Hand-over after the customer visit

The customer is a specialist maker of drawing machines who sells through dealers to schools, craft studios and makers' shops. They want a small pen plotter that draws on eggs and balls under the control of a computer. They expect to sell 400 a year. It sells as a premium hobby product: cost matters, but a sloppy line or a loose fitting would hurt them more.

What it must do:

- The usual object is a hen's egg, 57 mm long, 44 mm across and 60 g. On it, drawing must cover the middle 40 mm of the length, all the way round.
- It must also take balls and ornaments from 30 to 80 mm across and up to 100 mm long. Up to 140 mm is wanted too, and a few minutes' refitting is acceptable for those.
- Blown eggs are common, so the holding force on the shell must stay below 12 N.
- It uses ordinary markers with barrels of 8 to 11 mm, weighing about 10 g. The pen must lift between strokes.
- The smallest move of the line may be no more than 0.1 mm on the equator of an 80 mm ball.
- Changing the object, and setting up for another size, must need no tools.

What it must fit:

- A bench space of 340 x 220 mm, with every handle in any position. The computer and supply stand beside it.
- A teacher carries it from room to room, so it should weigh less than 1.6 kg.
- It runs from the customer's plug-in supply, 9 V and 13.5 W, and takes its drawing over USB.

It is used indoors, among ink and paper dust, for an hour or two at a time. Dealers do the repairs, so they must be able to change a motor or the electronics with hand tools.

**Design reasoning**

**What an egg asks of a pen**

The egg sets the geometry. Taken as an ellipse of 57 x 44 mm, its surface has fallen 6.3 mm at 20 mm from the middle and slopes at 37 degrees. The forces are small: a 10 g pen, a 60 g egg and less than 12 N on the shell. Stiffness, free play and easy setting will decide more than strength.

**Turn the egg, swing the pen**

The object lies level between two pads and turns. That gives one axis. The other could be a straight slide above the egg, but its pen would meet the shell 37 degrees off square at the edge of the drawing.

I swing the pen about a cross axis instead. At its middle the egg's long profile has a radius of 28.5² / 22 = 37 mm. If the pen axis lies 15 mm below the spin axis, the pen's arc also has a radius of 37 mm. At 20 mm out it then misses the shell by only 0.4 mm. For a ball the two axes should meet. The pen motor therefore moves up and down by 19 mm, starting level with the spin axis.

**A hollow bed with everything hung on it**

The bed is an aluminium 6063 tube, 76.2 x 44.5 mm with 3.2 mm walls. A solid bar of the same plan and 20 mm thick would weigh 0.9 kg, over half the allowance. The spin axis lies 46.5 mm above the tube, so an 80 mm ball clears it by 6.5 mm.

The tailstock slides on the top face and the pen carriage on the rear face, so neither blocks the other's slot. The egg motor and the driver board sit on the outside of the headstock plate. A board beside the bed would take bench width. The headstock has two feet and the tail cap one, and three feet can't rock.

**Holding a shell**

A screwed tail centre would let the user crush an egg. A sprung plunger limits the force. The spring has 0.6 mm wire, a mean diameter of 7.4 mm and eight active coils, which gives about 0.4 N/mm. It is compressed 8.8 mm at rest and 22.6 mm with the knob fully drawn, so it presses with about 3.6 to 9.2 N. The motor's own bearings take that thrust.

The pads are foam faced with abrasive paper, and the egg's ends nest in their holes. With a friction of 0.5, the motor's pad passes 0.5 x 3.6 N x 6.5 mm = 12 N mm at the least force. The pen drags with about 0.5 x 0.15 N x 40 mm = 3 N mm on the largest ball.

The plunger runs in two flanged ball bearings, pressed into the upright from both sides. Their bodies need 7.8 mm of bore between the flanges and the plate is 6.35 mm thick, so a 1.7 mm boss makes up the length.

**Two direct drives**

A NEMA 17 stepper at 16 microsteps makes 3,200 steps a turn. On an 80 mm ball that is 251 / 3,200 = 0.08 mm. Full steps would give 1.3 mm. A gearbox would add backlash, which shows wherever a line reverses.

The motor holds 0.26 N m at 1.3 A. At 0.7 A, which suits the small supply, it holds 0.14 N m, and I count on 0.07 N m while moving. The pen arm with its marker is about 60 g, centred some 55 mm from its axis. That is 32 N mm with the arm level, and less at any angle used. The arm sits straight on the motor's shaft, carried by the motor's bearings.

**Lifting the pen without play**

A pinned hinge with 0.05 mm of play across a 10 mm width would let the pen wander 0.2 mm at 45 mm out, which is more than two steps. A leaf of 0.25 mm acetal has no play. A window parts it into two 5 mm straps, which together resist with 0.16 N mm a degree.

A micro servo pushes the arm up from below and isn't linked to it, so the pen rests by its own weight and follows the shell. Arm and pen weigh down with about 7 N mm, or 0.15 N at the tip. The servo's horn carries the arm from 6.5 degrees below level to 7 above, 10.6 mm at the pen. The servo stalls at 150 N mm, far above the need.

**Settings by hand**

Tailstock and carriage are each locked by a bicycle cam clamp. Their nuts lie inside the tube, so its underside has a 188 x 65 mm window for the fingers. Keys of 6.5 mm run in 6.6 mm slots. Brass thumbscrews lock the motor's height and the pen bracket, and a nylon one holds the pen in a vee.

With the plunger drawn, the pads open to 117 mm. For longer objects the user unscrews the knob, takes out the plunger, turns the tailstock round and puts the plunger in from the other side. The pads then open to 160 mm.

**Making 400 a year**

Casting tools would be spread over few pieces, and the slides would need milling anyway. Plates, slides and arms are milled from 6061, and the round pieces are turned. The slides' keys are cut in one set-up with the faces beside them, so that they agree. The bed is extruded because its section includes the four screw bosses; 400 beds use only 87 m a year, so bars will be stored. The hinge leaf and its plates are cut flat. Motors, servo, bearings, clamps and screws are bought.

**Wiring, assembly and repair**

The pen motor's leads run in spiral wrap, arch over to the headstock and are tied to its rear edge. The servo's lead hangs in a free loop and passes through a chamfered slot, 3.5 x 12.2 mm, which lets its plug through.

Tailstock and carriage are built first and clamped to the bed. Then come the tail cap, headstock, board, egg motor and its coupler, and last the pen arm. The board comes off with four screws once its leads are free. Each motor comes off with four screws after its leads are freed and its coupler or arm is removed; the ties on the pen motor's leads are cut and replaced.

**Check against the brief**

- Middle 40 mm of a hen's egg: met. It needs 33 degrees of swing each way and has 56.
- 30 to 80 mm across: met; the pads close until they touch, and an 80 mm ball clears the bed by 6.5 mm.
- 100 mm long: met, with 117 mm between the pads. 140 mm after refitting: met, with 160 mm.
- Force below 12 N: met by calculation, 9.2 N at full draw, as long as the tailstock is clamped before the object goes in. Pushed against an egg by hand, it could close the spring solid. That stays open: the tailstock needs a push grip that gives way below 12 N.
- Markers of 8 to 11 mm: met; the hole is 12.7 mm. The pen's pressure falls to about 0.06 N at the ends of swing and drop, so ink flow there is to be tested.
- Smallest move of 0.1 mm: met, 0.08 mm on both axes. The evenness of the microsteps is to be tested.
- No tools for objects and sizes: met, by cam levers, thumbscrews and the draw knob.
- 340 x 220 mm: met for the handles. With the pen arm upright, it takes about 290 mm of length with the tail lever turned outward, and 199 mm of depth with both levers pointing away from the bed. How far a swung marker leans out is to be worked out.
- Below 1.6 kg: 1.45 kg by estimate, to be weighed.
- 9 V and USB: not shown. The driver board is meant for both, but its power jack, USB socket and circuits aren't in the model yet. 13.5 W: to be tested.
- Repair with hand tools: met, with hex drivers, a screwdriver and cutters.
- Ink, paper dust, an hour or two's use: not shown. The driver board lies bare and needs a cover; the heat of motors and drivers is to be measured.
- Cost: not costed; to be priced before release.

I accept these weak spots:

- The pen axis stops 89 mm from the headstock, about 6 mm short of the middle of a 140 mm object. Long slender shapes can be drawn only around their middle.
- The plunger is guided over only 10 mm, with its pad some 35 mm out.
- There is no home switch, so the user centres the arm before each drawing.
- Going from an 8 to an 11 mm pen shifts its centre 2 mm, and re-aiming the arm needs a hex driver. Whether the customer allows that is still to be asked; if not, a thumbscrew must replace the set screw. Two hex drivers are kept in holes in the bed.
- The tail lever can't swing past the knob when the plunger is drawn more than 7.5 mm, so the tailstock is clamped before the object goes in.

design.py (build123d, millimetres) builds the pieces and their assembly, and ends with product, the parts list, where each made piece names the folder of its shop programs. Its other words: bodies: what moves as one, the first standing still; joins: how the copies of a body hold; joints: a tree, each at 0 in the pose drawn; stops: copies that meet at the end of a range; followers: pushed along until they touch; springs: their two ends; cables: drawn only; order: each copy with the way it comes from, and how far; show: about six seconds of the product at work; in_place: wound, tied or threaded where it sits; yearly: how many are made in a year; spec: the ratings, loads, sizes and flows of such a product; drives: what moves each axis; tools: tool points with their payload; tolerances: datums, sizes and fits that matter, by piece. Part 1 of 2:

FILE: design.py
"""A pen plotter for eggs and spheres.

x runs along the strut toward the headstock, y from rear to front, z up.
x = 0 is the headstock's inner face; y = 0 lies under the spin axis.
"""
from math import acos, asin, atan2, cos, degrees, hypot, radians, sin, tan

from build123d import *


# ---------------------------------------------------------------- settings
CARRIAGE_X = -63  # pen axis along the strut
MOTOR_DROP = 5.5  # pen axis below the spin axis
TAIL_X = -150.5  # head face of the tail upright
BRACKET_R = 57  # bracket's thumbscrew from the pen axis
PEN_TILT = 2.5  # distal arm above level: pen up
EGG_TURN = 13  # egg coupler's set screw from the top
PEN_LEVER_TURN, TAIL_LEVER_TURN = 4, -3  # levers about their studs

# ---------------------------------------------------------------- threads: major diameter, pitch
M2, M3, M4, M5, M6 = (2, 0.4), (3, 0.5), (4, 0.7), (5, 0.8), (6, 1)
UNC4, UNC6, UNC8, UNF10 = (2.845, 0.635), (3.505, 0.794), (4.166, 0.794), (4.826, 0.794)  # 4-40, 6-32, 8-32, 10-32
M2_CLEAR, M3_CLEAR, M4_CLEAR = 2.2, 3.4, 4.5
M3_HEAD, M4_HEAD = 6.72, 8.96  # ISO 10642
M3_SINK, M4_SINK = 7, 9  # their countersinks
EDGE = 0.4  # broken edges
LEAD_IN = 0.3  # mouths of close bores
TICK = 0.15

# ---------------------------------------------------------------- frame
AXIS_Z = 97.5  # spin axis above the table
STRUT_L, STRUT_W, STRUT_H = 216, 76.2, 44.5
STRUT_Y, FOOT_H = -16, 6.5  # the strut's middle; its underside above the table
STRUT_WALL, STRUT_R = 3.2, 1
STRUT_Z, STRUT_TOP, STRUT_REAR = FOOT_H + STRUT_H / 2, FOOT_H + STRUT_H, STRUT_Y - STRUT_W / 2
END_SCREWS = (69, 33.5)
END_SCREW_L, END_TAP, END_DRILL = 12, 9, 12
BOSS_R = 3.6  # screw bosses in the section's corners
SLOT_W = 6.6
TOP_SLOT = (-208.5, -60.5)  # for objects 114 long, or 159 with the tailstock turned round and its plunger reversed
REAR_SLOT, REAR_SLOT_Z = (-106, -11.5), 32
WINDOW_X, WINDOW_Y, WINDOW_L, WINDOW_W, WINDOW_R = -110, -18, 188, 65, 10  # both clamp nuts lie open to it, to be held or turned from below
DRIVER_X, DRIVER_YS, DRIVER_D = -207, (-44.5, -35), 3.2  # holes that keep the two hex drivers
SCALE_X, SCALE_Z, SCALE_MM, SCALE_TICKS = -111, 36, 50, (2, 3, 4)
KEY_W, KEY_H = 6.5, 2.8  # keys that run in the strut's slots, whose flanks stay bare

PLATE_T, RIM = 4.8, 3.2  # end plates; how far they stand over the strut
SEAT_DEPTH, SEAT_R, SEAT_SIDE, SEAT_TOP = 0.6, 1.5, 0.4, 0.1  # the headstock's recess for the strut; its play at the sides, and room for the coat on top
HEAD_W, NECK_W, HEAD_TOP, SHOULDER_Z = 102, 44, 119, 68
FOOT_W, FOOT_RUN = 10, 5
NOTCH_W, NOTCH_FLOOR, NOTCH_H = 15, 7, 3
TIE_HOLE = 3.5
TIE_Y, TIE_Z, TIE_PITCH, TIE_COUNT = -61, 14.4, 8.7, 6  # up the rear edge
LEAD_HOLES = (3, 4)  # these two are joined into a slot that passes the servo's plug
ROW_Y, ROW_Z, ROW_PITCH, ROW_COUNT = -54, 64.5, 9.5, 4  # along the shoulder
CAP_R, CAP_FOOT_R = 6, 40

# ---------------------------------------------------------------- NEMA 17 stepper
MOTOR_S, MOTOR_L, MOTOR_PITCH, MOTOR_CORNER = 42.3, 33, 31, 4
PILOT_D, PILOT_H, PILOT_BORE = 22, 2, 22.1
SHAFT_D, SHAFT_L, SHAFT_FLAT, FLAT_L = 5, 24, 4.5, 15
FRONT_BELL, STACK, STACK_D, BELL_LUG = 10, 12, 50.3, 2
ROTOR_D, AIR_GAP, YOKE_D, POLE_W, SHOE_T, COIL_OUT = 22, 0.15, 36, 3.6, 1.6, 4
MOTOR_BEARING = (5, 16, 5)  # 625
FRONT_RACE, REAR_RACE = -4.5, -30.5  # where the bearings' rear faces lie
TIE_HEAD, TIE_SINK, TIE_SCREW_L = 5.4, 2.4, 25
LEAD_Z, WIRE_D, WRAP_D = -27, 1.3, 5

# ---------------------------------------------------------------- work holding
EGG_HUB_D, EGG_HUB_L, EGG_HUB_X, EGG_SET_Z = 22.2, 10, -10.6, 4
TAIL_HUB_D, TAIL_HUB_L, TAIL_SET_Z = 15.9, 8, 3.5
FOAM_T, GRIT_T = 4, 0.5
EGG_PAD_HOLE, TAIL_PAD_HOLE = 13, 9  # the object's ends nest in these, and are centred and gripped on their rims
TAIL_W, BASE_L, BASE_H, BASE_R = 25.4, 39, 12.7, 5
UPRIGHT_T, UPRIGHT_SCREWS, UPRIGHT_SCREW_L = 6.35, 12.7, 16
LEDGE, UPRIGHT_LIFT = 1, 0.2  # the upright rests on the base by a ledge, with its foot clear of the strut
BEARING_BOSS_D, BEARING_BOSS_H = 18, 1.7  # behind the upright, so that both bearings sit in the bore up to their flanges
BASE_TAP, BASE_DRILL = 12, 15
TAIL_STUD = 26.4  # from the base's head end; the lever swings past the knob with the plunger drawn up to 7.5, and the knob passes over it when closed
BASE_KEYS = ((1.5, 22), (30.8, 38.5))
R4 = (6.35, 15.875, 4.98)  # flanged inch ball bearing FR4: bore, outside, width
R4_FLANGE, R4_INNER, R4_SEAT = (17.5, 1.07), 9.3, 15.86
PLUNGER_D, PLUNGER_TRAVEL = 6.34, 13.8  # ground to slide in the bearings; drawn by hand, and the spring goes solid 1.6 further on
PLUNGER_IN, PLUNGER_FLAT, PLUNGER_FLAT_L, STUB_L, RELIEF = 7, 0.5, 6, 7.5, (3.8, 1.6)
KNOB_D, KNOB_L, KNOB_BOSS, KNOB_GROOVES = 15.9, 7.6, (9, 0.4), (3, 2.1, 0.5, 0.3)  # grooves: count, pitch, width, depth
THRUST_WASHER = (6.5, 9.2, 0.5)
SPRING_OD, SPRING_WIRE, SPRING_COILS, SPRING_FREE, SPRING_L = 8, 0.6, 8, 30.8, 22  # free on the plunger even when coiled 0.3 small; 3.6 N at rest, and fully drawn under the 10 N that the motor's bearings take

# ---------------------------------------------------------------- cam clamp
STUD_HOLE, STUD_L = 6.4, 50  # M6
CUP_D, CUP_H, CUP_R, SADDLE_H, SADDLE_R = 15, 4.5, 1.2, 7, 11
PIN_H, PIN_D, CAM_R, CAM_THROW = 14.5, 8, 7.7, 0.8
EYE_D, EYE_W, FORK_W, FORK_DEPTH = 12, 5.6, 6, 9.5
LEVER_L, LEVER_W, LEVER_TIP_W, LEVER_EDGE = 55.5, 13.4, 12, 0.6
LEVER_BACK = ((13, 9.7), (25, 12), (36, 9.8), (46, 6.4), (LEVER_L, 6))
LEVER_BELLY = ((LEVER_L, 4.4), (46, 4.1), (36, 6.8), (26, 8.8), (18, 7.2), (12, 2.8))
NUT_D, NUT_H = 15, 10  # the clamp's own knurled nut, which sets its tension an eighth of a turn at a time

# ---------------------------------------------------------------- pen carriage
SUPPORT_W, SUPPORT_T, SUPPORT_UP, SUPPORT_DOWN = 43.5, 6.35, 21.5, 77.5
SCALLOP_W, SCALLOP_H = 27, 5.5
SECOND_HOLES, MOTOR_TRAVEL = 6.35, 19
PEN_MOTOR_SCREW_L = 10
STUD_X, LOCK_X = -6, 15.5  # from the pen axis
LOCK_Z, DOWEL_Z = 26, 45.5
DOWEL_D, DOWEL_SEAT, DOWEL_L, DOWEL_OUT = 5, 4.98, 16, 6
LOCK_SLOT_W, CLAMP_SLOT_W = 5.1, 6.1
HEIGHT_TICKS, HEIGHT_TICK_L = 13, (2, 4)
SLIDER_T, SLIDER_BOTTOM, SLIDER_TOP = 12.7, 22, 50
SLIDER_KEYS = ((-17, -10.2), (-1, 18))
LOCK_SCREW = (UNF10, 15.9, 10, 5, 11.1, 3.5)  # thread, length, collar, its height, head, its height
LOCK_WASHER = (5, 12, 0.8)

# ---------------------------------------------------------------- pen arm
ARM_Y = -54.5  # front face
ARM_W, ARM_UP, ARM_DOWN, ARM_STEP = 16, 70, 23.5, 19.5
ARM_HUB_T, ARM_T, ARM_WEB = 10, 5.6, 2  # the hub stands further back than the thumbscrew's head, which so clears the support at every setting
CHANNEL_W, CHANNEL_END, CHANNEL_R = 12.4, 10, 1.5
ARM_SLOT, ARM_SLOT_W, ARM_SECOND_HOLE = (17, 65.5), 4.4, 18
BRACKET_T, BRACKET_H, BRACKET_TAIL = 6.35, 14.3, 12.3
PEG_D, PEG_H, PEG_DROP = 4.3, 1.7, 4.8  # under the thumbscrew, it keeps the bracket square in the slot
HEIGHT_SCREW = (UNC8, 9.5, 8.6, 3.8, 11.1, 3.2)
HEIGHT_WASHER = (4.3, 9, 0.8)
HINGE_SCREWS, HINGE_SCREW_L = 10, 5  # pitch; length
M2_HEAD_R, M2_HEAD_SIDE = 1.9, 1.8  # ISO 4762: the head's radius, and its height below the chamfer
HINGE_TAP, HINGE_DRILL = 4.8, 5.8
LEAF_T, LEAF_W, LEAF_GRIP = 0.25, 15, 3.8
LEAF_FREE, LEAF_WINDOW = 4, 5  # two straps of 0.16 N mm a degree, against 3.9 to 7 N mm of arm and pen
LEAF_ROOM = 0.6  # bracket and distal arm are cut back this far from the leaf's free part
HEEL = 3  # the distal arm overhangs the leaf; lifted by hand it stops on the bracket's screws, at a strain of 1.15 % in the leaf
HINGE_PLATE_T = 0.5
DISTAL_L, DISTAL_H = 58, 7
POCKET, POCKET_W, POCKET_DEPTH, POCKET_R = (7, 38), 12.4, 5.5, 2.2
PEN_HOLE_D, PEN_HOLE_Y, PEN_VEE_R, PEN_VEE_Y = 12.7, 47.5, 3.5, 43.5  # for markers up to 12.5
PEN_SCREW_L, PEN_HEAD_D, PEN_HEAD_L, PEN_SCREW_OUT = 12.7, 9, 5.6, 3.8

# ---------------------------------------------------------------- 9 g servo
SERVO_L, SERVO_W, SERVO_UP, SERVO_DOWN, SERVO_AXIS = 22.8, 12.2, 6.8, 15.9, 6.1
EARS_L, EAR_T, EAR_PITCH = 32.3, 2.5, 27.8
COLLAR_D, COLLAR_H, GEAR_COVER_D, SPLINE_D, SPLINE_H = 11.6, 4, 5.6, 4.8, 3
SERVO_DROP, SERVO_GAP, SERVO_SCREW_L = 1.05, 0.1, 6
EAR_TAP, EAR_DRILL = 4.2, 5.4
HORN_L, HORN_TIP_R, HORN_HUB_R, HORN_T = 14.7, 1.8, 3.5, 1.5
SERVO_WIRE = 1.1

# ---------------------------------------------------------------- driver board
BOARD_S, BOARD_T, BOARD_Z, BOARD_PITCH, BOARD_HOLE = 56, 1.6, 35, 49, 3.2
SPACER = (3.2, 6, 4)
BOARD_SCREW_L = 9.5
TERMINAL_AT, TERMINAL_PITCH, TERMINAL_WAYS, TERMINAL_D, TERMINAL_H, ENTRY_H = (-24.3, 5.3), 3.81, 8, 7.2, 8.5, 3
HEADER_AT, HEADER_PITCH, HEADER_ROWS, HEADER_H, HEADER_PIN = (-24, -15.4), 2.54, 4, 2.5, 6
PLUG_L = 14
TIE_W, TIE_T = 2.5, 1

# ---------------------------------------------------------------- places that follow from the sizes
BOSS_H = (STRUT_H - END_SCREWS[1]) / 2 + BOSS_R  # the lower screw bosses above the strut's underside
PEN_Z = AXIS_Z - MOTOR_DROP
SUPPORT_Y = STRUT_REAR - SLIDER_T  # front face
PEN_MOTOR_Y = SUPPORT_Y - SUPPORT_T
UPRIGHT_H = AXIS_Z - STRUT_TOP
BASE_X = TAIL_X - UPRIGHT_T + LEDGE  # the base's head end
SPRING_Z = R4_FLANGE[1] + THRUST_WASHER[2]  # along the plunger, from the upright's head face
TAIL_HUB_Z = SPRING_Z + SPRING_L
KNOB_Z = -UPRIGHT_T - BEARING_BOSS_H - R4_FLANGE[1]
PLUNGER_L = TAIL_HUB_Z + PLUNGER_IN - KNOB_Z
HINGE_INSET = LEAF_GRIP / 2  # the screws from the leaf's free part
LEAF_Y = BRACKET_T / 2 + HINGE_INSET  # where that begins, from the proximal arm
LEAF_R = LEAF_FREE / radians(PEN_TILT)  # the leaf as the lifted arm bends it
SERVO_MID = SERVO_AXIS - SERVO_L / 2
SERVO_OUT = SERVO_L - SERVO_AXIS + SERVO_GAP  # output axis ahead of the bracket
EAR_Z = -BRACKET_T - SERVO_OUT - SERVO_MID + EAR_PITCH / 2  # ear screw, in the bracket
HORN_TOP = SERVO_UP + COLLAR_H + SPLINE_H + 1.2
BOARD_X = PLATE_T + SPACER[2]
HEAD_REAR, HEAD_FRONT = STRUT_Y - HEAD_W / 2, STRUT_Y + HEAD_W / 2
TIE_RUNS = {5: [(7.4, -65.5)], 1: [(7.4, -69.5), (7.4, -64.4)]}  # by hole: the wrapped leads under each tie


def grid(across, up, x=0, y=0):
    """The corners of a screw pattern about (x, y)."""
    return [(x + i * across / 2, y + j * up / 2) for i, j in ((-1, -1), (1, -1), (1, 1), (-1, 1))]


def row(count, pitch, middle=0):
    return [middle + (k - (count - 1) / 2) * pitch for k in range(count)]


END_HOLES = grid(*END_SCREWS, 0, STRUT_Z)  # about the strut's middle
HEAD_END_HOLES = grid(*END_SCREWS, STRUT_Y, STRUT_Z)
MOTOR_HOLES = grid(MOTOR_PITCH, MOTOR_PITCH)
HEAD_MOTOR_HOLES = grid(MOTOR_PITCH, MOTOR_PITCH, 0, AXIS_Z)
SUPPORT_HOLES = MOTOR_HOLES + grid(MOTOR_PITCH, MOTOR_PITCH, 0, -SECOND_HOLES)
BOARD_HOLES = grid(BOARD_PITCH, BOARD_PITCH)
HEAD_BOARD_HOLES = grid(BOARD_PITCH, BOARD_PITCH, STRUT_Y, BOARD_Z)
TIE_ZS = [TIE_Z + k * TIE_PITCH for k in range(TIE_COUNT)]
CABLE_HOLES = [(TIE_Y, z) for k, z in enumerate(TIE_ZS) if k not in LEAD_HOLES] + [(ROW_Y + k * ROW_PITCH, ROW_Z) for k in range(ROW_COUNT)]
LEAD_SLOT = [(TIE_Y, TIE_ZS[k]) for k in LEAD_HOLES]
LEAD_SLOT_Z = (LEAD_SLOT[0][1] + LEAD_SLOT[1][1]) / 2
UPRIGHT_HOLES = [(x, BASE_H / 2) for x in row(2, UPRIGHT_SCREWS)]
HINGE_XS = row(2, HINGE_SCREWS)
DISTAL_HOLES = [(x, HEEL + HINGE_INSET) for x in HINGE_XS]
TERMINAL_YS = row(TERMINAL_WAYS, TERMINAL_PITCH)[::-1]  # from the top
HEADER_PINS = [(x, y) for y in row(HEADER_ROWS, HEADER_PITCH)[::-1] for x in row(3, HEADER_PITCH)]
SCALE_MARKS = [(SCALE_X + k, SCALE_TICKS[(k % 5 == 0) + (k % 10 == 0)]) for k in range(SCALE_MM + 1)]
HEIGHT_MARKS = [(k * MOTOR_TRAVEL / (HEIGHT_TICKS - 1) + SLIDER_TOP - AXIS_Z, HEIGHT_TICK_L[k % 6 == 0]) for k in range(HEIGHT_TICKS)]
UP = (Align.CENTER, Align.CENTER, Align.MIN)
DOWN = (Align.CENTER, Align.CENTER, Align.MAX)


def outline(*corners):
    """A sketch through corners (x, y, radius)."""
    with BuildSketch(mode=Mode.PRIVATE) as sketch:
        Polygon(*[c[:2] for c in corners], align=None)
        for x, y, radius in corners:
            if radius:
                fillet(sketch.vertices().sort_by_distance((x, y, 0))[0], radius)
    return sketch.sketch


def slot(start, end, width):
    """A round-ended slot between two centres."""
    with BuildSketch(mode=Mode.PRIVATE) as sketch:
        SlotCenterPoint(((start[0] + end[0]) / 2, (start[1] + end[1]) / 2), end, width)
    return sketch.sketch


def teardrop(big, small, length):
    """Two circles joined by their tangents; the small one lies at +x."""
    a = acos((big - small) / length)
    with BuildSketch(mode=Mode.PRIVATE) as sketch:
        with BuildLine():
            heel = ThreePointArc((big * cos(a), big * sin(a)), (-big, 0), (big * cos(a), -big * sin(a)))
            toe = ThreePointArc((length + small * cos(a), -small * sin(a)), (length + small, 0), (length + small * cos(a), small * sin(a)))
            Line(heel @ 1, toe @ 0)
            Line(toe @ 1, heel @ 0)
        make_face()
    return sketch.sketch


def tick(start, along, across, length):
    """The groove of one scale mark; across x along points out of the face."""
    with BuildPart(mode=Mode.PRIVATE) as groove:
        with BuildSketch(Plane(start, across, along)):
            Polygon((-TICK, 0), (TICK, 0), (0, TICK), align=None)
        extrude(amount=length, dir=along)
    return groove.part


def rims(part, axis=Axis.Z):
    """The outer edges of a plate's two faces."""
    faces = part.faces().sort_by(axis)
    return faces[0].outer_wire().edges() + faces[-1].outer_wire().edges()


def drilled(thread, tapped, deep):
    """A blind tapped hole going down from z = 0, with the drill's point."""
    major, core = thread[0] / 2, (thread[0] - thread[1]) / 2
    with BuildPart(mode=Mode.PRIVATE) as hole:
        with BuildSketch(Plane.XZ):
            Polygon((0, 0), (0, -deep - core * tan(radians(31))), (core, -deep), (core, -tapped), (major, -tapped), (major, 0), align=None)
        revolve()
    return hole.part


# ================================================================ frame
def strut_section():
    """The extrusion, about its own middle: a tube with a screw boss in each corner."""
    x, y = STRUT_W / 2 - STRUT_WALL, STRUT_H / 2 - STRUT_WALL
    bx, by = END_SCREWS[0] / 2 - BOSS_R, END_SCREWS[1] / 2 - BOSS_R
    quarter = [(x, by, 0.8), (bx, by, 3), (bx, y, 0.8)]
    room = quarter + [(-u, v, r) for u, v, r in quarter[::-1]]
    with BuildSketch(mode=Mode.PRIVATE) as section:
        RectangleRounded(STRUT_W, STRUT_H, STRUT_R)
        add(outline(*room, *[(-u, -v, r) for u, v, r in room]), mode=Mode.SUBTRACT)
    return section.sketch


def make_strut():
    """Origin on the table, under the spin axis; the head end goes into the headstock's recess."""
    with BuildPart() as strut:
        with BuildSketch(Plane.YZ.offset(SEAT_DEPTH)):
            with Locations((STRUT_Y, STRUT_Z)):
                add(strut_section())
        extrude(amount=-STRUT_L - SEAT_DEPTH)
        with BuildSketch(Plane.XY.offset(STRUT_TOP)):
            add(slot((TOP_SLOT[0] + SLOT_W / 2, 0), (TOP_SLOT[1] - SLOT_W / 2, 0), SLOT_W))
            with Locations(*[(DRIVER_X, y) for y in DRIVER_YS]):
                Circle(DRIVER_D / 2)
        extrude(amount=-STRUT_WALL - 1, mode=Mode.SUBTRACT)
        with BuildSketch(Plane.XZ.offset(-STRUT_REAR)):
            add(slot((REAR_SLOT[0] + SLOT_W / 2, REAR_SLOT_Z), (REAR_SLOT[1] - SLOT_W / 2, REAR_SLOT_Z), SLOT_W))
        extrude(amount=-STRUT_WALL, mode=Mode.SUBTRACT)
        with BuildSketch(Plane.XY.offset(FOOT_H)):
            with Locations((WINDOW_X, WINDOW_Y)):
                RectangleRounded(WINDOW_L, WINDOW_W, WINDOW_R)
        extrude(amount=BOSS_H + 1, mode=Mode.SUBTRACT)  # through the floor and the rear screw boss
        with Locations(*[Location((x, y, z), (0, turn, 0)) for x, turn in ((SEAT_DEPTH, 90), (-STRUT_L, -90)) for y, z in HEAD_END_HOLES]):
            add(drilled(M4, END_TAP, END_DRILL), mode=Mode.SUBTRACT)
        add([tick((x, STRUT_REAR, SCALE_Z), (0, 0, 1), (1, 0, 0), length) for x, length in SCALE_MARKS], mode=Mode.SUBTRACT)
    return strut.part


def strut_seat():
    """The headstock's recess, open below. Its ledge lies on the strut's top, the face on which the tailstock slides."""
    rear, front, top = STRUT_REAR - SEAT_SIDE, STRUT_REAR + STRUT_W + SEAT_SIDE, STRUT_TOP + SEAT_TOP
    return outline((rear, -FOOT_H, 0), (front, -FOOT_H, 0), (front, top, SEAT_R), (rear, top, SEAT_R))


def make_headstock():
    """Inner face on z = 0; origin on the table, under the spin axis."""
    neck, shelf = NECK_W / 2, STRUT_TOP + RIM
    with BuildPart() as plate:
        extrude(outline(
            (HEAD_REAR, 0, 6), (HEAD_REAR + FOOT_W, 0, 4), (HEAD_REAR + FOOT_W + FOOT_RUN, FOOT_H, 4),
            (HEAD_FRONT - FOOT_W - FOOT_RUN, FOOT_H, 4), (HEAD_FRONT - FOOT_W, 0, 4), (HEAD_FRONT, 0, 6),
            (HEAD_FRONT, shelf, 6), (neck, shelf, 5), (neck, HEAD_TOP, 4),
            (NOTCH_W / 2, HEAD_TOP, 3), (NOTCH_FLOOR / 2, HEAD_TOP - NOTCH_H, 4), (-NOTCH_FLOOR / 2, HEAD_TOP - NOTCH_H, 4), (-NOTCH_W / 2, HEAD_TOP, 3),
            (-neck, HEAD_TOP, 4), (-neck, SHOULDER_Z, 4), (HEAD_REAR, SHOULDER_Z, 6)), PLATE_T)
        chamfer(rims(plate), EDGE)
        extrude(strut_seat(), SEAT_DEPTH, mode=Mode.SUBTRACT)
        extrude(slot(*LEAD_SLOT, TIE_HOLE), PLATE_T, mode=Mode.SUBTRACT)
        chamfer(plate.edges(Select.LAST).filter_by(Plane.XY), LEAD_IN)  # so that the servo's lead does not chafe
        with Locations((0, 0, PLATE_T)):
            with Locations((0, AXIS_Z)):
                CounterSinkHole(PILOT_BORE / 2, PILOT_BORE / 2 + EDGE, counter_sink_angle=90)  # NEMA 17 pilot
            with Locations(*HEAD_MOTOR_HOLES):
                Hole(M3_CLEAR / 2)
            with Locations(*HEAD_END_HOLES):
                CounterSinkHole(M4_CLEAR / 2, M4_SINK / 2, counter_sink_angle=90)
            with Locations(*HEAD_BOARD_HOLES):
                Hole(UNC4[0] / 2)
            with Locations(*CABLE_HOLES):
                Hole(TIE_HOLE / 2)
    return plate.part


def make_tail_cap():
    """Inner face on z = 0; its arc is the machine's third foot."""
    half = STRUT_W / 2 + RIM
    with BuildPart() as cap:
        with BuildSketch() as shape:
            add(outline((-half, FOOT_H, 2), (half, FOOT_H, 2), (half, STRUT_TOP + RIM, CAP_R), (-half, STRUT_TOP + RIM, CAP_R)))
            with BuildLine():
                chord = CAP_FOOT_R * sin(acos(1 - FOOT_H / CAP_FOOT_R))
                ThreePointArc((-chord, FOOT_H), (0, 0), (chord, FOOT_H))
                Line((chord, FOOT_H), (-chord, FOOT_H))
            make_face()
            fillet([v for v in shape.vertices() if abs(abs(v.X) - chord) < 0.01], 6)
        extrude(amount=PLATE_T)
        chamfer(rims(cap), EDGE)
        with Locations(*[(x, y, PLATE_T) for x, y in END_HOLES]):
            CounterSinkHole(M4_CLEAR / 2, M4_SINK / 2, counter_sink_angle=90)
    return cap.part


# ================================================================ tailstock and couplers
def make_tail_base():
    """Underside on z = 0, head end at x = 0."""
    half = TAIL_W / 2
    with BuildPart() as base:
        extrude(outline((0, -half, 0), (0, half, 0), (-BASE_L, half, BASE_R), (-BASE_L, -half, BASE_R)), BASE_H)
        chamfer(base.faces().sort_by(Axis.Z)[-1].edges(), LEAD_IN)
        with BuildSketch():
            for near, far in BASE_KEYS:
                add(slot((-near - KEY_W / 2, 0), (-far + KEY_W / 2, 0), KEY_W))
        extrude(amount=-KEY_H)
        chamfer(base.edges().group_by(Axis.Z)[0], EDGE)
        with Locations((-TAIL_STUD, 0, BASE_H)):
            Hole(STUD_HOLE / 2)
        with Locations(*[Location((0, y, z), (0, 90, 0)) for y, z in UPRIGHT_HOLES]):
            add(drilled(M4, BASE_TAP, BASE_DRILL), mode=Mode.SUBTRACT)
    return base.part


def upright_outline():
    with BuildSketch(mode=Mode.PRIVATE) as shape:
        with Locations((0, UPRIGHT_H)):
            Rectangle(TAIL_W, UPRIGHT_H - UPRIGHT_LIFT, align=(Align.CENTER, Align.MAX))
            Circle(TAIL_W / 2)
    return shape.sketch


def make_tail_upright():
    """The strut's top lies on y = 0 and the back on z = 0; the face toward the headstock is the top."""
    with BuildPart() as upright:
        extrude(upright_outline(), UPRIGHT_T)
        chamfer(rims(upright), EDGE)
        with Locations((0, BASE_H)):
            Box(2 * TAIL_W, BASE_H, LEDGE, align=(Align.CENTER, Align.MAX, Align.MIN), mode=Mode.SUBTRACT)
        with Locations((0, UPRIGHT_H)):
            Cylinder(BEARING_BOSS_D / 2, BEARING_BOSS_H, align=DOWN)
        with Locations((0, UPRIGHT_H, UPRIGHT_T), Location((0, UPRIGHT_H, -BEARING_BOSS_H), (180, 0, 0))):
            CounterSinkHole(R4_SEAT / 2, R4_SEAT / 2 + LEAD_IN, counter_sink_angle=90)  # an FR4 bearing is pressed in from each side
        with Locations(*[(x, y, UPRIGHT_T) for x, y in UPRIGHT_HOLES]):
            CounterSinkHole(M4_CLEAR / 2, M4_SINK / 2, counter_sink_angle=90)
    return upright.part


def coupler(outside, length, bore, screw, screw_z):
    """A hub with its back on z = 0 and a set screw on +y."""
    with BuildPart() as hub:
        Cylinder(outside / 2, length, align=UP)
        chamfer(hub.edges().filter_by(GeomType.CIRCLE), LEAD_IN)
        with Locations(Rotation(180, 0, 0)):
            CounterSinkHole(bore / 2, bore / 2 + LEAD_IN, counter_sink_angle=90)
        with Locations(Location((0, 0, screw_z), (-90, 0, 0))):
            Cylinder(screw[0] / 2, outside, align=UP, mode=Mode.SUBTRACT)
    return hub.part


def make_egg_coupler():
    return coupler(EGG_HUB_D, EGG_HUB_L, SHAFT_D, M4, EGG_SET_Z)


def make_tail_coupler():
    """The rim is knurled."""
    return coupler(TAIL_HUB_D, TAIL_HUB_L, R4[0], M3, TAIL_SET_Z)


def ring(bore, outside, height):
    with BuildPart() as washer:
        with BuildSketch():
            Circle(outside / 2)
            Circle(bore / 2, mode=Mode.SUBTRACT)
        extrude(amount=height)
    return washer.part


def make_egg_pad():
    return ring(EGG_PAD_HOLE, EGG_HUB_D, FOAM_T)


def make_egg_abrasive():
    return ring(EGG_PAD_HOLE, EGG_HUB_D, GRIT_T)


def make_tail_pad():
    return ring(TAIL_PAD_HOLE, TAIL_HUB_D, FOAM_T)


def make_tail_abrasive():
    return ring(TAIL_PAD_HOLE, TAIL_HUB_D, GRIT_T)


def make_plunger():
    """The shoulder for the knob lies on z = 0."""
    r, stub, neck = PLUNGER_D / 2, M5[0] / 2, RELIEF[0] / 2
    with BuildPart() as plunger:
        with BuildSketch(Plane.XZ):
            Polygon((0, -STUB_L), (stub - 0.6, -STUB_L), (stub, 0.6 - STUB_L), (stub, -RELIEF[1]), (neck, -RELIEF[1]), (neck, 0),
                    (r - LEAD_IN, 0), (r, LEAD_IN), (r, PLUNGER_L - LEAD_IN), (r - LEAD_IN, PLUNGER_L), (0, PLUNGER_L), align=None)
        revolve()
        with Locations((0, r - PLUNGER_FLAT, PLUNGER_L)):
            Box(PLUNGER_D, r, PLUNGER_FLAT_L, align=(Align.CENTER, Align.MIN, Align.MAX), mode=Mode.SUBTRACT)  # for the set screw
    return plunger.part


def make_draw_knob():
    """Its boss, on z = 0, bears on the inner ring alone. The rim is knurled."""
    count, pitch, width, depth = KNOB_GROOVES
    with BuildPart() as knob:
        with Locations((0, 0, KNOB_BOSS[1])):
            Cylinder(KNOB_D / 2, KNOB_L, align=UP)
        chamfer(knob.edges().filter_by(GeomType.CIRCLE), EDGE)
        Cylinder(KNOB_BOSS[0] / 2, KNOB_BOSS[1], align=UP)
        with BuildSketch(Plane.XZ):
            with Locations(*[(KNOB_D / 2, z) for z in row(count, pitch, KNOB_BOSS[1] + KNOB_L / 2)]):
                Rectangle(2 * depth, width)
        revolve(mode=Mode.SUBTRACT)
        Hole(M5[0] / 2)
    return knob.part


def make_plunger_spring():
    return ring(SPRING_OD - 2 * SPRING_WIRE, SPRING_OD, SPRING_L)


def make_outer_ring():
    """Outer ring and shields of an FR4 bearing, standing on z = 0 with its flange on top."""
    _, outside, width = R4
    with BuildPart() as race:
        Cylinder(outside / 2, width, align=UP)
        chamfer(race.edges().filter_by(GeomType.CIRCLE), LEAD_IN)
        with Locations((0, 0, width)):
            Cylinder(R4_FLANGE[0] / 2, R4_FLANGE[1], align=DOWN)
        with Locations((0, 0, 0), (0, 0, width)):
            Cylinder(outside / 2 - 1.3, 0.8, mode=Mode.SUBTRACT)
        Hole(R4_INNER / 2 + 0.05)
    return race.part


def make_inner_ring():
    with BuildPart() as race:
        add(ring(R4[0], R4_INNER, R4[2]))
        chamfer(race.edges().filter_by(GeomType.CIRCLE).group_by(SortBy.RADIUS)[0], 0.2)
    return race.part


# ================================================================ pen carriage
def make_slider():
    """Face against the strut on z = 0; origin under the pen axis, level with the stud."""
    with BuildPart() as slider:
        with BuildSketch():
            with Locations((0, (SLIDER_TOP + SLIDER_BOTTOM) / 2 - REAR_SLOT_Z)):
                RectangleRounded(SUPPORT_W, SLIDER_TOP - SLIDER_BOTTOM, 1)
        extrude(amount=SLIDER_T)
        with BuildSketch():
            for left, right in SLIDER_KEYS:
                add(slot((left + KEY_W / 2, 0), (right - KEY_W / 2, 0), KEY_W))
        extrude(amount=-KEY_H)
        chamfer(slider.edges().group_by(Axis.Z)[0], EDGE)
        with Locations((STUD_X, 0, SLIDER_T)):
            Hole(STUD_HOLE / 2)
        with Locations((LOCK_X, LOCK_Z - REAR_SLOT_Z, SLIDER_T)):
            Hole(UNF10[0] / 2)
        with Locations((LOCK_X, DOWEL_Z - REAR_SLOT_Z, SLIDER_T)):
            CounterSinkHole(DOWEL_SEAT / 2, DOWEL_SEAT / 2 + LEAD_IN, counter_sink_angle=90)
    return slider.part


def support_slots():
    """Centres and widths of the slots for the motor's pilot, the clamp's stud, and the lock screw with its dowel."""
    stud = REAR_SLOT_Z - AXIS_Z
    return [((0, -SECOND_HOLES), (0, 0), PILOT_BORE),
            ((STUD_X, stud), (STUD_X, stud + MOTOR_TRAVEL), CLAMP_SLOT_W),
            ((LOCK_X, LOCK_Z - AXIS_Z), (LOCK_X, DOWEL_Z - AXIS_Z + MOTOR_TRAVEL), LOCK_SLOT_W)]


def make_motor_support():
    """Front face on z = 0; origin on the pen axis."""
    half = SUPPORT_W / 2
    with BuildPart() as support:
        extrude(outline((-half, -SUPPORT_DOWN, 4), (half, -SUPPORT_DOWN, 4), (half, SUPPORT_UP, 3), (SCALLOP_W / 2, SUPPORT_UP, 8),
                        (0, SUPPORT_UP - SCALLOP_H, 18), (-SCALLOP_W / 2, SUPPORT_UP, 8), (-half, SUPPORT_UP, 3)), SUPPORT_T)
        chamfer(rims(support), EDGE)
        with BuildSketch():
            for start, end, width in support_slots():
                add(slot(start, end, width))
        extrude(amount=SUPPORT_T, mode=Mode.SUBTRACT)
        for x, y in SUPPORT_HOLES:  # two NEMA 17 patterns; the heads lie below the face, over which the pen arm swings
            with Locations(Location((x, y), (180, 0, 0))):
                CounterSinkHole(M3_CLEAR / 2, M3_SINK / 2, counter_sink_angle=90)
        add([tick((-half, y, SUPPORT_T), (1, 0, 0), (0, -1, 0), length) for y, length in HEIGHT_MARKS], mode=Mode.SUBTRACT)
    return support.part


# ================================================================ pen arm
def channel_outline():
    """The channel down the arm's back, which runs out at the top."""
    return slot((0, CHANNEL_END + CHANNEL_W / 2), (0, ARM_UP + CHANNEL_W / 2), CHANNEL_W)


def make_proximal_arm():
    """Front face on z = 0; origin on the upper shaft hole."""
    half = ARM_W / 2
    with BuildPart() as arm:
        extrude(outline((-half, -ARM_DOWN, 3), (half, -ARM_DOWN, 3), (half, ARM_UP, 1), (-half, ARM_UP, 1)), ARM_HUB_T)
        with Locations((0, ARM_STEP, ARM_T)):
            Box(2 * ARM_W, ARM_UP, ARM_HUB_T, align=(Align.CENTER, Align.MIN, Align.MIN), mode=Mode.SUBTRACT)
        with BuildPart(mode=Mode.SUBTRACT) as channel:
            with BuildSketch(Plane.XY.offset(ARM_WEB)):
                add(channel_outline())
            extrude(amount=ARM_HUB_T)
            fillet(channel.edges().group_by(Axis.Z)[0], CHANNEL_R)
        extrude(slot((0, ARM_SLOT[0] + ARM_SLOT_W / 2), (0, ARM_SLOT[1] - ARM_SLOT_W / 2), ARM_SLOT_W), ARM_WEB, mode=Mode.SUBTRACT)
        for y in (0, -ARM_SECOND_HOLE):
            with Locations((0, y, ARM_HUB_T)):
                CounterSinkHole(SHAFT_D / 2, SHAFT_D / 2 + LEAD_IN, counter_sink_angle=90)
            with Locations(Location((0, y, ARM_HUB_T / 2), (0, -90, 0))):
                Cylinder(M4[0] / 2, ARM_W, align=UP, mode=Mode.SUBTRACT)
    return arm.part


def make_pen_bracket():
    """Face against the arm on z = 0; origin on the thumbscrew."""
    with BuildPart() as bracket:
        with BuildSketch():
            with Locations(((ARM_W / 2 - BRACKET_TAIL) / 2, 0)):
                RectangleRounded(ARM_W / 2 + BRACKET_TAIL, BRACKET_H, 0.5)
        extrude(amount=-BRACKET_T)
        with Locations((0, BRACKET_H / 2 - LEAF_ROOM, -LEAF_Y)):
            Box(2 * ARM_W, BRACKET_H, BRACKET_T, align=(Align.CENTER, Align.MIN, Align.MAX), mode=Mode.SUBTRACT)  # room for the leaf to bend
        with Locations((0, -PEG_DROP)):
            Cylinder(PEG_D / 2, PEG_H, align=UP)
        chamfer(bracket.edges().group_by(Axis.Z)[-1], LEAD_IN)
        Hole(UNC8[0] / 2)
        with Locations(*[Location((x, BRACKET_H / 2, -BRACKET_T / 2), (-90, 0, 0)) for x in HINGE_XS]):
            add(drilled(M2, HINGE_TAP, HINGE_DRILL), mode=Mode.SUBTRACT)
        with Locations(Location((-BRACKET_TAIL, -SERVO_DROP, EAR_Z), (0, -90, 0))):
            add(drilled(M2, EAR_TAP, EAR_DRILL), mode=Mode.SUBTRACT)
    return bracket.part


def leaf_end():
    """Where the leaf's underside comes out of its bend, from where it leaves the bracket."""
    return Location((0, 0, LEAF_R)) * Rotation(PEN_TILT, 0, 0) * Location((0, 0, -LEAF_R))


def leaf_window():
    """It parts the leaf into two straps, which bend easily and stand far apart against twisting."""
    with BuildSketch(mode=Mode.PRIVATE) as window:
        with Locations((0, LEAF_FREE / 2)):
            RectangleRounded(LEAF_WINDOW, LEAF_WINDOW, 0.5)
    return window.sketch


def make_hinge_leaf():
    """Underside on z = 0; it leaves the bracket at y = 0. Cut flat; the lifted arm bends it."""
    with BuildPart() as leaf:
        with BuildSketch(Plane.XZ):
            Rectangle(LEAF_W, LEAF_T, align=(Align.CENTER, Align.MIN))
        revolve(axis=Axis((0, 0, LEAF_R), (1, 0, 0)), revolution_arc=PEN_TILT)
        for place, way in ((Location(), -1), (leaf_end(), 1)):
            with BuildSketch(Plane(place)):
                with Locations((0, way * LEAF_GRIP / 2)):
                    Rectangle(LEAF_W, LEAF_GRIP)
                with Locations(*[(x, way * HINGE_INSET) for x in HINGE_XS]):
                    Circle(M2_CLEAR / 2, mode=Mode.SUBTRACT)
            extrude(amount=LEAF_T)
        extrude(leaf_window(), LEAF_FREE, both=True, mode=Mode.SUBTRACT)
    return leaf.part


def make_hinge_plate():
    with BuildPart() as plate:
        with BuildSketch():
            RectangleRounded(LEAF_W, LEAF_GRIP, 0.5)
            with Locations(*[(x, 0) for x in HINGE_XS]):
                Circle(M2_CLEAR / 2, mode=Mode.SUBTRACT)
        extrude(amount=HINGE_PLATE_T)
    return plate.part


def make_distal_arm():
    """Underside on z = 0, hinge end at y = 0. The screw pushes the pen into the vee."""
    half = ARM_W / 2
    with BuildPart() as arm:
        with BuildSketch():
            add(outline((-half, 0, 1), (half, 0, 1), (half, DISTAL_L - half, 0), (-half, DISTAL_L - half, 0)))
            with Locations((0, DISTAL_L - half)):
                Circle(half)
        extrude(amount=DISTAL_H)
        chamfer(rims(arm), LEAD_IN)
        Box(2 * ARM_W, 2 * HEEL, LEAF_ROOM, align=UP, mode=Mode.SUBTRACT)  # room for the leaf to bend
        with BuildSketch(Plane.XY.offset(DISTAL_H)):
            with Locations((0, sum(POCKET) / 2)):
                RectangleRounded(POCKET_W, POCKET[1] - POCKET[0], POCKET_R)
        extrude(amount=-POCKET_DEPTH, mode=Mode.SUBTRACT)
        with BuildSketch():
            with Locations(Location((0, PEN_HOLE_Y), -90)):
                add(teardrop(PEN_HOLE_D / 2, PEN_VEE_R, PEN_HOLE_Y - PEN_VEE_Y))
            with Locations(*DISTAL_HOLES):
                Circle(M2[0] / 2)
        extrude(amount=DISTAL_H, mode=Mode.SUBTRACT)
        with Locations(Location((0, PEN_HOLE_Y, DISTAL_H / 2), (-90, 0, 0))):
            Cylinder(UNC6[0] / 2, ARM_W, align=UP, mode=Mode.SUBTRACT)
    return arm.part


# ================================================================ driver board and its connectors
def make_board():
    with BuildPart() as board:
        with BuildSketch():
            Rectangle(BOARD_S, BOARD_S)
            with Locations(*BOARD_HOLES):
                Circle(BOARD_HOLE / 2, mode=Mode.SUBTRACT)
        extrude(amount=BOARD_T)
    return board.part


def make_terminal_block():
    """Standing on z = 0; the wires enter from -x."""
    half = TERMINAL_D / 2
    with BuildPart() as block:
        with BuildSketch(Plane.XZ):
            Polygon((-half, 0), (half, 0), (half, 5.5), (half - 1.4, TERMINAL_H), (1 - half, TERMINAL_H), (-half, 5.5), align=None)
        extrude(amount=TERMINAL_WAYS * TERMINAL_PITCH / 2, both=True)
        with Locations(*[(0, y, TERMINAL_H) for y in TERMINAL_YS]):
            Hole(1.4, 1.6)
            with Locations((0, 0, -1.6)):
                Box(0.5, 2.4, 1, mode=Mode.SUBTRACT)  # the clamp screws' slots
        with Locations(*[(-half, y, ENTRY_H) for y in TERMINAL_YS]):
            Box(6, 2.4, 2.8, mode=Mode.SUBTRACT)
    return block.part


def make_servo_header():
    with BuildPart() as header:
        Box(3 * HEADER_PITCH, HEADER_ROWS * HEADER_PITCH, HEADER_H, align=UP)
        with Locations(*[(x, y, HEADER_H) for x, y in HEADER_PINS]):
            Box(0.64, 0.64, HEADER_PIN, align=UP)
    return header.part


def make_servo_plug():
    with BuildPart() as plug:
        Box(3 * HEADER_PITCH + 0.2, HEADER_PITCH, PLUG_L, align=UP)
        chamfer(plug.edges().filter_by(Axis.Z).group_by(Axis.Y)[0], 0.5)  # the bare header has no key: brown goes toward the pen motor
        with Locations(*[(x, 0) for x in row(3, HEADER_PITCH)]):
            Box(0.6, 0.6, HEADER_PIN + 0.5, align=UP, mode=Mode.SUBTRACT)
    return plug.part


def make_cable_tie(runs):
    """Drawn tight through a hole of the headstock, round its rear edge and the wrapped leads."""
    with BuildPart() as tie:
        with BuildSketch() as loop:
            with Locations((PLATE_T / 2, (HEAD_REAR + TIE_Y - TIE_T) / 2)):
                Rectangle(PLATE_T, TIE_Y - TIE_T - HEAD_REAR)
            with Locations(*runs):
                RegularPolygon(WRAP_D / 2, 12, major_radius=False)
            inside = Face(Wire.make_convex_hull(loop.edges()))
            add(offset(inside, TIE_T, mode=Mode.PRIVATE), mode=Mode.REPLACE)
            add(inside, mode=Mode.SUBTRACT)
        extrude(amount=TIE_W / 2, both=True)
        with Locations((-2.3, HEAD_REAR + 2.2)):
            Box(3.6, 4.4, 4.4)
    return tie.part


# ================================================================ stepper: flange on z = 0, shaft along +z, leads at -y
def bell(height):
    """An end bell from z = 0 to height, with the corner lugs that centre the stack."""
    with BuildPart(mode=Mode.PRIVATE) as cap:
        Box(MOTOR_S, MOTOR_S, height + BELL_LUG, align=UP)
        chamfer(cap.edges().filter_by(Axis.Z), MOTOR_CORNER)
        chamfer(cap.edges().group_by(Axis.Z)[0], LEAD_IN)
        with Locations((0, 0, height)):
            Cylinder(STACK_D / 2, BELL_LUG, align=UP, mode=Mode.SUBTRACT)
            with Locations((0, 0, -COIL_OUT - 2)):
                add(ring(MOTOR_BEARING[1] + 4, YOKE_D + 1, COIL_OUT + 2), mode=Mode.SUBTRACT)  # room for the coils
            Cylinder(YOKE_D / 2, 2, align=DOWN, mode=Mode.SUBTRACT)
    return cap.part


def make_front_bell():
    with BuildPart() as cap:
        add(bell(FRONT_BELL), rotation=(180, 0, 0))
        Cylinder(PILOT_D / 2, PILOT_H, align=UP)
        with Locations((0, 0, FRONT_RACE + MOTOR_BEARING[2])):
            Cylinder(MOTOR_BEARING[1] / 2, FRONT_BELL, align=DOWN, mode=Mode.SUBTRACT)
        Hole(4.5)
        with Locations(*MOTOR_HOLES):
            Hole(M3[0] / 2)
    return cap.part


def make_rear_bell():
    with BuildPart() as cap:
        with Locations((0, 0, -MOTOR_L)):
            add(bell(MOTOR_L - FRONT_BELL - STACK))
        with Locations((0, 0, REAR_RACE - 0.5)):
            Cylinder(MOTOR_BEARING[1] / 2, FRONT_BELL, align=UP, mode=Mode.SUBTRACT)
        with Locations(Location((0, 0, -MOTOR_L), (180, 0, 0))):
            CounterSinkHole(4.2, 4.7, counter_sink_angle=90)
            with Locations(*MOTOR_HOLES):
                CounterBoreHole(M3_CLEAR / 2, TIE_HEAD / 2 + 0.4, TIE_SINK)
        with Locations((0, -MOTOR_S / 2, LEAD_Z)):
            Box(6, 7, 4, mode=Mode.SUBTRACT)  # where the leads come out
    return cap.part


def make_stator():
    """The lamination stack: eight poles of six teeth."""
    bore = ROTOR_D / 2 + AIR_GAP
    with BuildPart() as stator:
        with BuildSketch(Plane.XY.offset(-FRONT_BELL)):
            Rectangle(MOTOR_S, MOTOR_S)
            Circle(STACK_D / 2, mode=Mode.INTERSECT)
            Circle(YOKE_D / 2, mode=Mode.SUBTRACT)
            Circle(bore + SHOE_T)
            with PolarLocations(bore, 8, 22.5):
                Rectangle(2 * SHOE_T + 1, 1.2, mode=Mode.SUBTRACT)
            with PolarLocations((bore + YOKE_D / 2) / 2 + 0.5, 8):
                Rectangle(YOKE_D / 2 - bore, POLE_W)
            Circle(bore, mode=Mode.SUBTRACT)
            with Locations(*[Rotation(0, 0, 45 * k + a) * Location((bore, 0)) for k in range(8) for a in row(5, 7.2)]):
                Rectangle(1, 0.7, mode=Mode.SUBTRACT)
            with Locations(*MOTOR_HOLES):
                Circle(M3_CLEAR / 2, mode=Mode.SUBTRACT)
        extrude(amount=-STACK)
    return stator.part


def make_windings():
    """Eight coils, joined behind the stack by their links."""
    middle, inner = -FRONT_BELL - STACK / 2, ROTOR_D / 2 + AIR_GAP + SHOE_T + 0.2
    with BuildPart() as windings:
        with BuildSketch(*[Plane.YZ.rotated((0, 0, 45 * k)).offset(inner) for k in range(8)]):
            with Locations((0, middle)):
                RectangleRounded(POLE_W + 5.6, STACK + 2 * COIL_OUT, 3.5)
                Rectangle(POLE_W, STACK, mode=Mode.SUBTRACT)
        extrude(amount=4.2)
        with Locations((0, 0, middle - STACK / 2 - COIL_OUT - 0.8)):
            add(ring(2 * inner + 2, 2 * inner + 6, 1.2))
    return windings.part


def make_rotor():
    """Shaft, magnet, two cups of 50 teeth half a pitch apart, and the bearings' inner rings."""
    cup = STACK / 2 - 0.5
    with BuildPart() as rotor:
        with Locations((0, 0, SHAFT_L)):
            Cylinder(SHAFT_D / 2, SHAFT_L - REAR_RACE + 1, align=DOWN)
        chamfer(rotor.edges().filter_by(GeomType.CIRCLE), LEAD_IN)
        with Locations((0, SHAFT_FLAT - SHAFT_D / 2, SHAFT_L)):
            Box(SHAFT_D, SHAFT_D, FLAT_L, align=(Align.CENTER, Align.MIN, Align.MAX), mode=Mode.SUBTRACT)
        with Locations((0, 0, REAR_RACE - 1)):
            Hole(0.8, 1)
        with Locations((0, 0, -FRONT_BELL)):
            Cylinder(ROTOR_D / 2 - 1.5, STACK, align=DOWN)
        for top, shift in ((-FRONT_BELL, 0), (cup - FRONT_BELL - STACK, 3.6)):
            with BuildSketch(Plane.XY.offset(top)):
                Circle(ROTOR_D / 2)
                with PolarLocations(ROTOR_D / 2, 50, shift):
                    Rectangle(1.2, 0.7, mode=Mode.SUBTRACT)
            extrude(amount=-cup)
        with Locations((0, 0, FRONT_RACE), (0, 0, REAR_RACE)):
            Cylinder(3.7, MOTOR_BEARING[2], align=UP)
    return rotor.part


def make_motor_bearing():
    with BuildPart() as bearing:
        add(ring(7.5, *MOTOR_BEARING[1:]))
        with Locations((0, 0, 0), (0, 0, MOTOR_BEARING[2])):
            Cylinder(MOTOR_BEARING[1] / 2 - 1.2, 0.6, mode=Mode.SUBTRACT)
    return bearing.part


def make_tie_screw():
    with BuildPart() as screw:
        Cylinder(TIE_HEAD / 2, 2, align=UP)
        fillet(screw.edges().group_by(Axis.Z)[-1], 1.2)
        Cylinder(M3[0] / 2, TIE_SCREW_L, align=DOWN)
        with Locations(Location((0, 0, 2), (0, 0, 45)), Location((0, 0, 2), (0, 0, -45))):
            Box(3, 0.7, 2.4, mode=Mode.SUBTRACT)
    return screw.part


# ================================================================ servo: the ears' underside on z = 0, output along +z
def make_servo_case():
    with BuildPart() as case:
        with BuildSketch(Plane.XY.offset(-SERVO_DOWN)):
            with Locations((SERVO_MID, 0)):
                RectangleRounded(SERVO_L, SERVO_W, 0.6)
        extrude(amount=SERVO_UP + SERVO_DOWN)
        with BuildSketch(Plane.XY.offset(3.6), Plane.XY.offset(-11)):  # seams of lid and floor
            with Locations((SERVO_MID, 0)):
                Rectangle(SERVO_L + 1, SERVO_W + 1)
                Rectangle(SERVO_L - 0.5, SERVO_W - 0.5, mode=Mode.SUBTRACT)
        extrude(amount=0.25, mode=Mode.SUBTRACT)
        with BuildSketch():
            with Locations((SERVO_MID, 0)):
                RectangleRounded(EARS_L, SERVO_W, 1)
            with Locations(*[(x, 0) for x in row(2, EAR_PITCH, SERVO_MID)]):
                Circle(M2_CLEAR / 2, mode=Mode.SUBTRACT)
        extrude(amount=EAR_T)
        with Locations((0, 0, SERVO_UP)):
            Cylinder(COLLAR_D / 2, COLLAR_H, align=UP)
            with Locations((-COLLAR_D / 2 - 0.8, 0)):
                Cylinder(GEAR_COVER_D / 2, COLLAR_H, align=UP)
        with Locations((0, 0, SERVO_UP + COLLAR_H)):
            Hole(SPLINE_D / 2 + 0.05, COLLAR_H)
        with Locations((SERVO_AXIS, 0, 4 - SERVO_DOWN)):
            Box(3, 3 * SERVO_WIRE + 0.6, SERVO_WIRE + 0.6, mode=Mode.SUBTRACT)  # where the lead comes out
    return case.part

def make_servo_output():
    with BuildPart() as output:
        with Locations((0, 0, SERVO_UP)):
            Cylinder(SPLINE_D / 2, COLLAR_H + SPLINE_H, align=UP)
        with Locations((0, 0, SERVO_UP + COLLAR_H + SPLINE_H)):
            with PolarLocations(SPLINE_D / 2, 21):
                Box(0.5, 0.3, SPLINE_H - 0.5, align=DOWN, mode=Mode.SUBTRACT)
            Hole(M2[0] / 2, 4)
    return output.part


def make_servo_horn():
    """Its arm points along +x."""
    with BuildPart() as horn:
        with BuildSketch(Plane.XY.offset(HORN_TOP)):
            add(teardrop(HORN_HUB_R - 0.6, HORN_TIP_R, HORN_L))
            with Locations(*[(x, 0) for x in row(5, 2, HORN_L - 4)]):
                Circle(0.5, mode=Mode.SUBTRACT)
        extrude(amount=-HORN_T)
        with Locations((0, 0, HORN_TOP)):
            Cylinder(HORN_HUB_R, SPLINE_H + 0.7, align=DOWN)
            Hole(M2_CLEAR / 2)
        with Locations((0, 0, SERVO_UP + COLLAR_H)):
            Cylinder(SPLINE_D / 2, SPLINE_H, align=UP, mode=Mode.SUBTRACT)
    return horn.part


def make_horn_screw():
    with BuildPart() as screw:
        Cylinder(1.8, 1.1, align=UP)
        fillet(screw.edges().group_by(Axis.Z)[-1], 0.6)
        Cylinder(M2[0] / 2, 4.5, align=DOWN)
        with Locations((0, 0, 1.1), Location((0, 0, 1.1), (0, 0, 90))):
            Box(2, 0.45, 1.2, mode=Mode.SUBTRACT)
    return screw.part


# ================================================================ cam clamp: the clamped face on z = 0, the lever closed toward +x
def make_cam_lever():
    with BuildPart() as lever:
        with BuildSketch(Plane.XZ):
            with Locations((0, PIN_H)):
                add(lever_side())
        extrude(amount=LEVER_W, both=True)
        with BuildSketch():
            Polygon((-CAM_R - 1, -LEVER_W / 2), (LEVER_L + 1, -LEVER_TIP_W / 2), (LEVER_L + 1, LEVER_TIP_W / 2), (-CAM_R - 1, LEVER_W / 2), align=None)
        extrude(amount=3 * PIN_H, mode=Mode.INTERSECT)
        fillet([edge for face in lever.faces() if abs(face.normal_at().Y) > 0.9 for edge in face.edges()], LEVER_EDGE)
        with Locations((0, 0, PIN_H)):
            Box(2 * FORK_DEPTH, FORK_W, 2 * PIN_H, mode=Mode.SUBTRACT)
            Cylinder(PIN_D / 2 + 0.03, 2 * LEVER_W, rotation=(90, 0, 0), mode=Mode.SUBTRACT)
    return lever.part


def lever_side():
    """The lever about its pin: the cam's high point is down when it is closed."""
    back, belly = radians(110), radians(-25)
    start, end = (CAM_R * cos(back), CAM_R * sin(back) - CAM_THROW), (CAM_R * cos(belly), CAM_R * sin(belly) - CAM_THROW)
    with BuildSketch(mode=Mode.PRIVATE) as side:
        with BuildLine():
            Spline(start, *LEVER_BACK, tangents=((sin(back), -cos(back)), (1, 0.05)))
            Line(LEVER_BACK[-1], LEVER_BELLY[0])
            Spline(*LEVER_BELLY, end, tangents=((-1, -0.1), (sin(belly), -cos(belly))))
            ThreePointArc(end, (-CAM_R, -CAM_THROW), start)
        make_face()
    return side.sketch


def make_cam_pin():
    with BuildPart() as pin:
        with Locations(Location((0, 0, PIN_H), (90, 0, 0))):
            Cylinder(PIN_D / 2, LEVER_W + 1.6)
        fillet(pin.edges().filter_by(GeomType.CIRCLE), 0.7)
    return pin.part


def make_cam_stud():
    with BuildPart() as stud:
        with Locations(Location((0, 0, PIN_H), (90, 0, 0))):
            Cylinder(EYE_D / 2, EYE_W)
        fillet(stud.edges().filter_by(GeomType.CIRCLE), 1.6)
        with Locations((0, 0, PIN_H - PIN_D / 2)):
            Cylinder(M6[0] / 2 - 0.3, PIN_H - PIN_D / 2 - CUP_H, align=DOWN)
        with Locations((0, 0, CUP_H)):
            Cylinder(M6[0] / 2, STUD_L - PIN_H + CUP_H, align=DOWN)
        with Locations(Location((0, 0, PIN_H), (90, 0, 0))):
            Cylinder(PIN_D / 2, EYE_D, mode=Mode.SUBTRACT)
    return stud.part


def make_cam_cup():
    with BuildPart() as cup:
        add(ring(M6[0] + 0.1, CUP_D, CUP_H))
        fillet(cup.edges().filter_by(GeomType.CIRCLE).group_by(SortBy.RADIUS)[-1], CUP_R)
    return cup.part


def make_cam_saddle():
    with BuildPart() as saddle:
        with Locations((0, 0, CUP_H)):
            add(ring(M6[0] + 0.1, CUP_D - 2 * CUP_R, SADDLE_H - CUP_H))
        with Locations(Location((0, 0, PIN_H - CAM_THROW - CAM_R + SADDLE_R), (90, 0, 0))):
            Cylinder(SADDLE_R, 2 * CUP_D, mode=Mode.SUBTRACT)
    return saddle.part


def make_cam_nut():
    """Bearing face on z = 0, body below."""
    with BuildPart() as nut:
        with BuildSketch(Plane.XZ):
            Polygon((M6[0] / 2, 0), (NUT_D / 2, 0), (NUT_D / 2, -NUT_H / 2), (NUT_D / 2 - 2.5, -NUT_H), (M6[0] / 2, -NUT_H), align=None)
        revolve()
        with PolarLocations(NUT_D / 2 + 0.4, 12):
            Cylinder(1, NUT_H, align=DOWN, mode=Mode.SUBTRACT)
    return nut.part


# ================================================================ screws: the bearing face on z = 0, the shank below
def socket_screw(thread, length, head, key, deep):
    """head: its outline as (r, z), from the shank up to the rim of its top."""
    r, lead = thread[0] / 2, 0.12 * thread[0]
    with BuildPart() as screw:
        with BuildSketch(Plane.XZ):
            Polygon((0, -length), (r - lead, -length), (r, lead - length), *head, (0, head[-1][1]), align=None)
        revolve()
        with BuildSketch(Plane.XY.offset(head[-1][1])):
            RegularPolygon(key / 2, 6, major_radius=False)
        extrude(amount=-deep, mode=Mode.SUBTRACT)
    return screw.part


def make_button_screw(thread, length, head_d, head_h, key):
    with BuildPart() as screw:
        with BuildSketch(Plane.XZ):
            with BuildLine():
                r = thread[0] / 2
                Polyline((key * 0.65, head_h), (0, head_h), (0, -length), (r - 0.35, -length), (r, 0.35 - length), (r, 0), (head_d / 2, 0), (head_d / 2, 0.25))
                RadiusArc((head_d / 2, 0.25), (key * 0.65, head_h), -head_d / 2)
            make_face()
        revolve()
        with BuildSketch(Plane.XY.offset(head_h)):
            RegularPolygon(key / 2, 6, major_radius=False)
        extrude(amount=-1.1, mode=Mode.SUBTRACT)
    return screw.part


def make_countersunk_screw(thread, length, head_d, key):
    """The top of its head lies on z = 0."""
    return socket_screw(thread, length, [(thread[0] / 2, (thread[0] - head_d) / 2), (head_d / 2, 0)], key, 0.45 * thread[0])


def make_cap_screw(length):
    return socket_screw(M2, length, [(1, 0), (M2_HEAD_R, 0), (M2_HEAD_R, M2_HEAD_SIDE), (1.7, 2)], 1.5, 1.1)


def make_set_screw(thread, length):
    return socket_screw(thread, length, [(thread[0] / 2, 0)], thread[0] / 2, 1.9)


def make_thumbscrew(thread, length, collar_d, collar_h, head_d, head_h, flutes=32):
    with BuildPart() as screw:
        with Locations((0, 0, collar_h)):
            Cylinder(head_d / 2, head_h, align=UP)
        chamfer(screw.edges().filter_by(GeomType.CIRCLE), 0.5)
        with Locations((0, 0, collar_h)):
            with PolarLocations(head_d / 2, flutes):
                Box(0.35, 0.35, head_h, rotation=(0, 0, 45), align=UP, mode=Mode.SUBTRACT)  # the knurl
        if collar_h:
            with BuildSketch(Plane.XZ):  # the collar flares out from a waist
                with BuildLine():
                    r = collar_d / 2
                    Polyline((r, collar_h), (0, collar_h), (0, 0), (r, 0), (r, 0.3 * collar_h))
                    SagittaArc((r, 0.3 * collar_h), (r, collar_h), 0.2 * collar_h)
                make_face()
            revolve()
        Cylinder(thread[0] / 2, length, align=DOWN)
        chamfer(screw.edges().group_by(Axis.Z)[0], LEAD_IN)
    return screw.part


def make_dowel():
    with BuildPart() as dowel:
        Cylinder(DOWEL_D / 2, DOWEL_L, align=UP)
        chamfer(dowel.edges().filter_by(GeomType.CIRCLE), 0.5)
    return dowel.part


# ================================================================ where the pieces stand
def frame(origin, x, z):
    return Location(Plane(origin, x, z))


def point(place, *local):
    return [round(v, 3) for v in (place * Location(local)).position]


X, Y, Z = Vector(1, 0, 0), Vector(0, 1, 0), Vector(0, 0, 1)
FLIP = Rotation(180, 0, 0)
HEAD = frame((0, 0, 0), Y, X)
CAP = frame((-STRUT_L, STRUT_Y, 0), -Y, -X)
BOARD = frame((BOARD_X, STRUT_Y, BOARD_Z), Y, X)
TERMINALS, HEADER = BOARD * Pos(*TERMINAL_AT, BOARD_T), BOARD * Pos(*HEADER_AT, BOARD_T)
PLUG = HEADER * Pos(0, HEADER_PINS[-1][1], HEADER_H)
EGG_MOTOR = frame((PLATE_T, 0, AXIS_Z), -Y, -X)
EGG_ROTOR = EGG_MOTOR * Rotation(0, 0, EGG_TURN)
